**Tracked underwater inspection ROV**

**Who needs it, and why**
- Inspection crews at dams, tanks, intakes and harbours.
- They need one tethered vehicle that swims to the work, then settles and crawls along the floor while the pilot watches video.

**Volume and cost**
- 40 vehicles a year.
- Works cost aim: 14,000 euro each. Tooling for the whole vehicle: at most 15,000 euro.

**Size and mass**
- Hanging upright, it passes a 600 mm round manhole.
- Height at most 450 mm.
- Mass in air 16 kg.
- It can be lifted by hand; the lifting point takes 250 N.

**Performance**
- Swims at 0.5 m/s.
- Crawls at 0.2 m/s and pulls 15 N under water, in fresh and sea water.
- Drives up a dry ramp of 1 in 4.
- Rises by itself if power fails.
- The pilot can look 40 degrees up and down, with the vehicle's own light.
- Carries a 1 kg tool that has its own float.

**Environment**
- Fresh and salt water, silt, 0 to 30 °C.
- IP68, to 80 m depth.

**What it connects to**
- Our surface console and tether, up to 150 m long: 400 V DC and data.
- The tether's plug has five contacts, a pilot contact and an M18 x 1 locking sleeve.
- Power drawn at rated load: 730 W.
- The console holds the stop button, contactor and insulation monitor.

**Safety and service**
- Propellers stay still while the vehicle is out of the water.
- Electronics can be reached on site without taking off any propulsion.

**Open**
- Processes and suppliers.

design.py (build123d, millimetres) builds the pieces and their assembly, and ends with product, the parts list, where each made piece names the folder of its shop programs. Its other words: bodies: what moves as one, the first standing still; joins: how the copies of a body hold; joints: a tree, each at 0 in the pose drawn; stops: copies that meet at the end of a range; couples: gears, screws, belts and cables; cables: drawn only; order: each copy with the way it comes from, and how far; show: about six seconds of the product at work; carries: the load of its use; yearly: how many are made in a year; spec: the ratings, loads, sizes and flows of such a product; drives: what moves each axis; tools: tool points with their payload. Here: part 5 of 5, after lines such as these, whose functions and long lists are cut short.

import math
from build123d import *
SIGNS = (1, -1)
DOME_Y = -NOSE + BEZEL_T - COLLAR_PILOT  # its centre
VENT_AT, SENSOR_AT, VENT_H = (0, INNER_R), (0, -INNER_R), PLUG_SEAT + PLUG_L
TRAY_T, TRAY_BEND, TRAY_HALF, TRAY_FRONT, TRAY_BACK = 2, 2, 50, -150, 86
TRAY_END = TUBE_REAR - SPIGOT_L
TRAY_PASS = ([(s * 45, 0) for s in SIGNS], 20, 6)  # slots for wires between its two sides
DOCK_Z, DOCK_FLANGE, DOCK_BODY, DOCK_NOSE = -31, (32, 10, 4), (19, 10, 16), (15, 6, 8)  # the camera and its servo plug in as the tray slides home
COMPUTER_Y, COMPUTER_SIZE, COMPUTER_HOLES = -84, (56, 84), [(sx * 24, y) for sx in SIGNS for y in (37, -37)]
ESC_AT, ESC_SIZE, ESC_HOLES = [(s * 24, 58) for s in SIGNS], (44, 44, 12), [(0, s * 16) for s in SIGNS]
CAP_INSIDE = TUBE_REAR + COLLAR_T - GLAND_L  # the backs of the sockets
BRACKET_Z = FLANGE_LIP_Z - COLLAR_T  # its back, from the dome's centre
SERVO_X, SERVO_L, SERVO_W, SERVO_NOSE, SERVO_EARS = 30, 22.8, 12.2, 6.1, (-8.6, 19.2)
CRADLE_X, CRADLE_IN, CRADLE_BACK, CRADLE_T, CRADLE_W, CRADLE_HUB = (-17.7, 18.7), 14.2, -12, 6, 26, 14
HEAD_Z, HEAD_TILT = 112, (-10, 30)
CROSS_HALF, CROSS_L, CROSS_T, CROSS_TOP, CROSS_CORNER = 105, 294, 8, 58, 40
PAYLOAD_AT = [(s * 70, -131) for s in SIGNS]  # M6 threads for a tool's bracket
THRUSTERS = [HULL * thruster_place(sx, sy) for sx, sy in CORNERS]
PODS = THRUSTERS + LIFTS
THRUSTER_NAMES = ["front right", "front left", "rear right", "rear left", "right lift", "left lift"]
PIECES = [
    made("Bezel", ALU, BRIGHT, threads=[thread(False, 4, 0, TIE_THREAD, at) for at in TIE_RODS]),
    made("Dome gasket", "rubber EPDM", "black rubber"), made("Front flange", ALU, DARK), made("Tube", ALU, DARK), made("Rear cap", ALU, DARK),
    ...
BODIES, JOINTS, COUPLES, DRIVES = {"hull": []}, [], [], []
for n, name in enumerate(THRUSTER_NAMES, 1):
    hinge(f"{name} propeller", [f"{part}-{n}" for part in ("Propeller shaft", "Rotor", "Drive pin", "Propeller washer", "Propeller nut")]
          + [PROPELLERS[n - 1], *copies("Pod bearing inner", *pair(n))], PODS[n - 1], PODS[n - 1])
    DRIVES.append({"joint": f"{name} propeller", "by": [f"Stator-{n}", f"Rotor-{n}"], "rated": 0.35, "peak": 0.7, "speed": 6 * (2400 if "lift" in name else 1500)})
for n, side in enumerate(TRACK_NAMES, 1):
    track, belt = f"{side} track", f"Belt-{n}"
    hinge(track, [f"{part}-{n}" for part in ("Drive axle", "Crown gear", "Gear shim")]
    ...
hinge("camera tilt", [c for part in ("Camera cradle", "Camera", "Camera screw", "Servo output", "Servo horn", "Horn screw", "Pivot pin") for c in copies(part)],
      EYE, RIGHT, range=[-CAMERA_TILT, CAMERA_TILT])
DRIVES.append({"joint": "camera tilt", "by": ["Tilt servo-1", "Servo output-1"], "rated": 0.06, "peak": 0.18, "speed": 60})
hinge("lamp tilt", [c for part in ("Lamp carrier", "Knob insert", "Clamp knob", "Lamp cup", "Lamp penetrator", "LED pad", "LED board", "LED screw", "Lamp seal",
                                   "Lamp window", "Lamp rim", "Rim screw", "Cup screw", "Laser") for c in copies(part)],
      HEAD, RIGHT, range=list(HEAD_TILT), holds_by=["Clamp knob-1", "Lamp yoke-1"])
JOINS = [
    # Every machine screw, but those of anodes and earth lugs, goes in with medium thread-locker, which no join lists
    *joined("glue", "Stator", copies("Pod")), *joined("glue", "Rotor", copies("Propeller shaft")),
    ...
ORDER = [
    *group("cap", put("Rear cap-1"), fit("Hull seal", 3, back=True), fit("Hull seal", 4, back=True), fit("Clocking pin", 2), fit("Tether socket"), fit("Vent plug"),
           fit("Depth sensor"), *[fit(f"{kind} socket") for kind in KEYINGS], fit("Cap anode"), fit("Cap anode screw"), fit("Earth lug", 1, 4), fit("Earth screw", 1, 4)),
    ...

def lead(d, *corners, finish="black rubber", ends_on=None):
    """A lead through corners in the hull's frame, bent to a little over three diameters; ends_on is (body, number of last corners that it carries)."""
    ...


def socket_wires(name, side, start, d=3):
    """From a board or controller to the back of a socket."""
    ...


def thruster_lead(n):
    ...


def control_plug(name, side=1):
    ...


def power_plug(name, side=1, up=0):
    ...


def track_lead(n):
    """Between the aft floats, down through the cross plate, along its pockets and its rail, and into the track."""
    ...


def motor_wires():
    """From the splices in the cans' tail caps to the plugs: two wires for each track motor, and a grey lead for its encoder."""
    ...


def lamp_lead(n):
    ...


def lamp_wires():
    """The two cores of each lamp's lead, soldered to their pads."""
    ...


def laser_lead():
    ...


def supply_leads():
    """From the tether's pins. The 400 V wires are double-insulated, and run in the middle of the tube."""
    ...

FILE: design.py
def tray_leads():
    """Between the boards, the controllers, the rear cap's sockets and the dock's plug."""
    esc_x, esc_y, esc_top = ESC_AT[0][0], ESC_AT[0][1] - 14, TRAY_T / 2 + ESC_SIZE[2]
    (slot_x, slot_y), grey = TRAY_PASS[0][0], "grey plastic"
    signal, host, servo, depth = (control_plug(name) for name in ("signals", "computer", "servo", "depth"))
    return [
        *[socket_wires(name, s, (s * (esc_x + x), ESC_AT[0][1] + ESC_SIZE[1] / 2, ESC_SIZE[2] / 2 + 1), 4)
          for name, x in (("front", -14), ("rear", 0), ("lift", 14)) for s in SIGNS],
        *[socket_wires(name, s, control_plug(name, s), d) for name, d in (("track", 4), ("lamp", 3)) for s in SIGNS],
        socket_wires("laser", 1, control_plug("laser"), 2),
        *[lead(4, power_plug("thrusters", s), power_plug("thrusters", s, 24), (s * 31, -30, 38), (s * 31, 15, 35), (s * esc_x, esc_y, 32), (s * esc_x, esc_y, esc_top),
               finish="red plastic") for s in SIGNS],
        *[lead(d, power_plug(start), power_plug(start, up=up), (s * slot_x, slot_y - 4, 20), (s * slot_x, slot_y - 4, -24), (*control_plug(end)[:2], -26), control_plug(end),
               finish=finish) for start, end, s, d, up, finish in (("control", "feed", 1, 2.5, 18, "red plastic"), ("sense", "sense", -1, 2, 14, grey))],
        *[lead(2, (s * signal[0], *signal[1:]), (s * signal[0], signal[1], -24), (s * slot_x, slot_y + 5, -22), (s * slot_x, slot_y + 5, 8), (s * 42, slot_y + 18, 8),
               (s * 42, ESC_AT[0][1] - ESC_SIZE[1] / 2, 8), finish=grey) for s in SIGNS],
        lead(2, host, (host[0], COMPUTER_Y + 39, host[2]), finish=grey),
        lead(2, depth, (depth[0], depth[1] + 14, depth[2]), (0, TRAY_END, SENSOR_AT[1]), (0, CAP_INSIDE, SENSOR_AT[1]), finish=grey),
        lead(2.5, servo, (servo[0], servo[1] - 12, servo[2]), (servo[0], COMPUTER_Y + 28, DOCK_Z), (4, TRAY_FRONT + 15, DOCK_Z), (4, TRAY_FRONT, DOCK_Z), finish=grey),
        lead(2, (-4, COMPUTER_Y - 41, -16), (-4, COMPUTER_Y - 47, -16), (-4, TRAY_FRONT + 8, DOCK_Z), (-4, TRAY_FRONT, DOCK_Z), finish="black plastic"),
    ]


def camera_leads():
    """From the dock's socket; they stay with the front flange."""
    y, top, under_cradle = DOME_Y - BRACKET_Z + 8.5, DOCK_Z + DOCK_BODY[1] / 2, -18
    servo_way = (4, y, top), (4, y, under_cradle), (4, DOME_Y + 16, under_cradle), (40, DOME_Y + 6, under_cradle), (40, DOME_Y + 6, -SERVO_W / 2)
    return [
        *[lead(1.2, *[(a + 1.4 * k, b + 1.4 * k, c) for a, b, c in servo_way], finish=f"{colour} plastic") for k, colour in enumerate(("orange", "red", "brown"), -1)],
        lead(2, (-4, y, top), (0, y, 0), (0, DOME_Y - CRADLE_BACK, 0), (0, DOME_Y - CRADLE_BACK - CRADLE_T, 0), finish="black plastic", ends_on=("camera tilt", 2)),
    ]


product = {
    "name": "Tracked underwater inspection ROV",
    "yearly": 40,
    "pieces": {name: piece for entry in PIECES for name, piece in entry.items()},
    "bodies": BODIES,
    "joins": JOINS,
    "joints": JOINTS,
    "stops": [{"joint": "lamp tilt", "at": end, "between": ["Lamp carrier-1", "Stop pin-1"]} for end in HEAD_TILT],
    "couples": COUPLES,
    "drives": DRIVES,
    "tools": [{"on": "Cross plate-1", "at": [0, PAYLOAD_AT[0][1], CROSS_TOP], "payload_kg": 1}],
    # The console ashore is left out. Its breaker, its latching stop button and its insulation monitor open the 400 V supply, which stops every drive;
    # the control board also stops them 0.5 s after the last message, and keeps the propellers still until the depth sensor reads water.
    # The tether ends in recessed sockets, and the vehicle has the pins. The short pilot pin is bridged to earth here: it mates last and parts first,
    #   and the console's contactor closes only through it. A diode keeps the converter's charge off the pins; two resistors drain it in a minute.
    #   Behind the diode lie 1 uF, a damper of 68 uF and 4.7 ohm, and a suppressor: switched on through 200 m of tether, the input stays under 420 V.
    # 400 V DC, 3.2 A at most: console, tether, tether socket, orange wire, 5 A fuse, power board, converter, white wire back.
    #   Green wires earth the rear cap, the tray and, through the dock, the front flange; another, with a service loop, runs from the cap to the tube's stud.
    #   Data: tether socket, blue lead, the computer's power-line modem.
    # 24 V, 50 A: the converter is soldered to the power board. From there by 1 mOhm shunts, 25 A fuses and red leads to the two thruster controllers,
    #   and by a 10 A fuse to the control board. All rated loads take 28.7 A. The control board reads both shunts (grey lead) and the rail's voltage, and holds
    #   each controller to 20 A: two thrusters at their peak and one at its rating. With all else at its peak that makes 45.8 A.
    # Each wet lead has a plug on the rear cap, keyed apart for thrusters, tracks, lamps and laser; grey wires join its socket to a controller or to the control board.
    # Thrusters, 6 x 4 A (8 A peak), no brake or encoder: a 10 A channel of the right or left controller each, with two contacts and cores to a phase.
    #   The controllers take their pulses from the control board by the grey leads.
    # Track motors, 2 x 1.5 A (2 A peak): a bridge of the control board each, limited to 2 A, which is 6 N m, by a six-core lead that also serves the encoder (5 V).
    # Lamps, 2 x 0.55 A at 24 V, which their own boards hold and turn down as they warm, and laser, 5 V: a MOSFET of the control board and a two-core
    #   lead each. Lamps, laser and encoders have resettable fuses.
    # 5 V, 3 A: the control board's step-down converter, for its microcontroller, the tilt servo (0.7 A peak, three wires), the depth sensor (I2C, grey lead)
    #   and the computer (1.5 A and serial line, grey lead), which feeds the camera by USB. Servo and camera are reached through the dock.
    # There is no fan: chip pad, tray, heat shoes and gap pads lead 60 W into the tube, with the tray about 27 K over the water.
    "cables": [*[thruster_lead(n) for n in range(1, len(PODS) + 1)], track_lead(1), track_lead(2), lamp_lead(1), lamp_lead(2), laser_lead(),
               *motor_wires(), *lamp_wires(), *supply_leads(), *tray_leads(), *camera_leads()],
    # For service the stern plate, plugs, tie posts and rear frame come off, and the vent plug is opened. Two M4 x 35 screws, turned into its ears from
    # astern, draw the rear cap, and the tray comes with it; the dock parts by itself, and the tube's earth wire is unscrewed from the cap 80 further on.
    # Tube, front flange and dome draw out forward with the bezel.
    "order": ORDER,
    "show": [
        {"light": True, "move": {"lamp tilt": 15, "camera tilt": 35}, "seconds": 1},
        {"move": {"right track": 720, "left track": 720, "right lift propeller": -1080, "left lift propeller": 1080}, "seconds": 2.5, "steady": True},
        {"move": {"camera tilt": -35, "lamp tilt": -10}, "seconds": 1},
        {"move": {"camera tilt": 0, "lamp tilt": 0, "right lift propeller": 0, "left lift propeller": 0,
                  **{f"{name} propeller": 1440 for name in THRUSTER_NAMES[:len(THRUSTERS)]}}, "seconds": 2, "steady": True},
    ],
    "carries": [{"on": ["Handle-1"], "newtons": 250}],
    "spec": {"grams": 16000, "volts": 400, "watts": 730, "ip": 68},
}
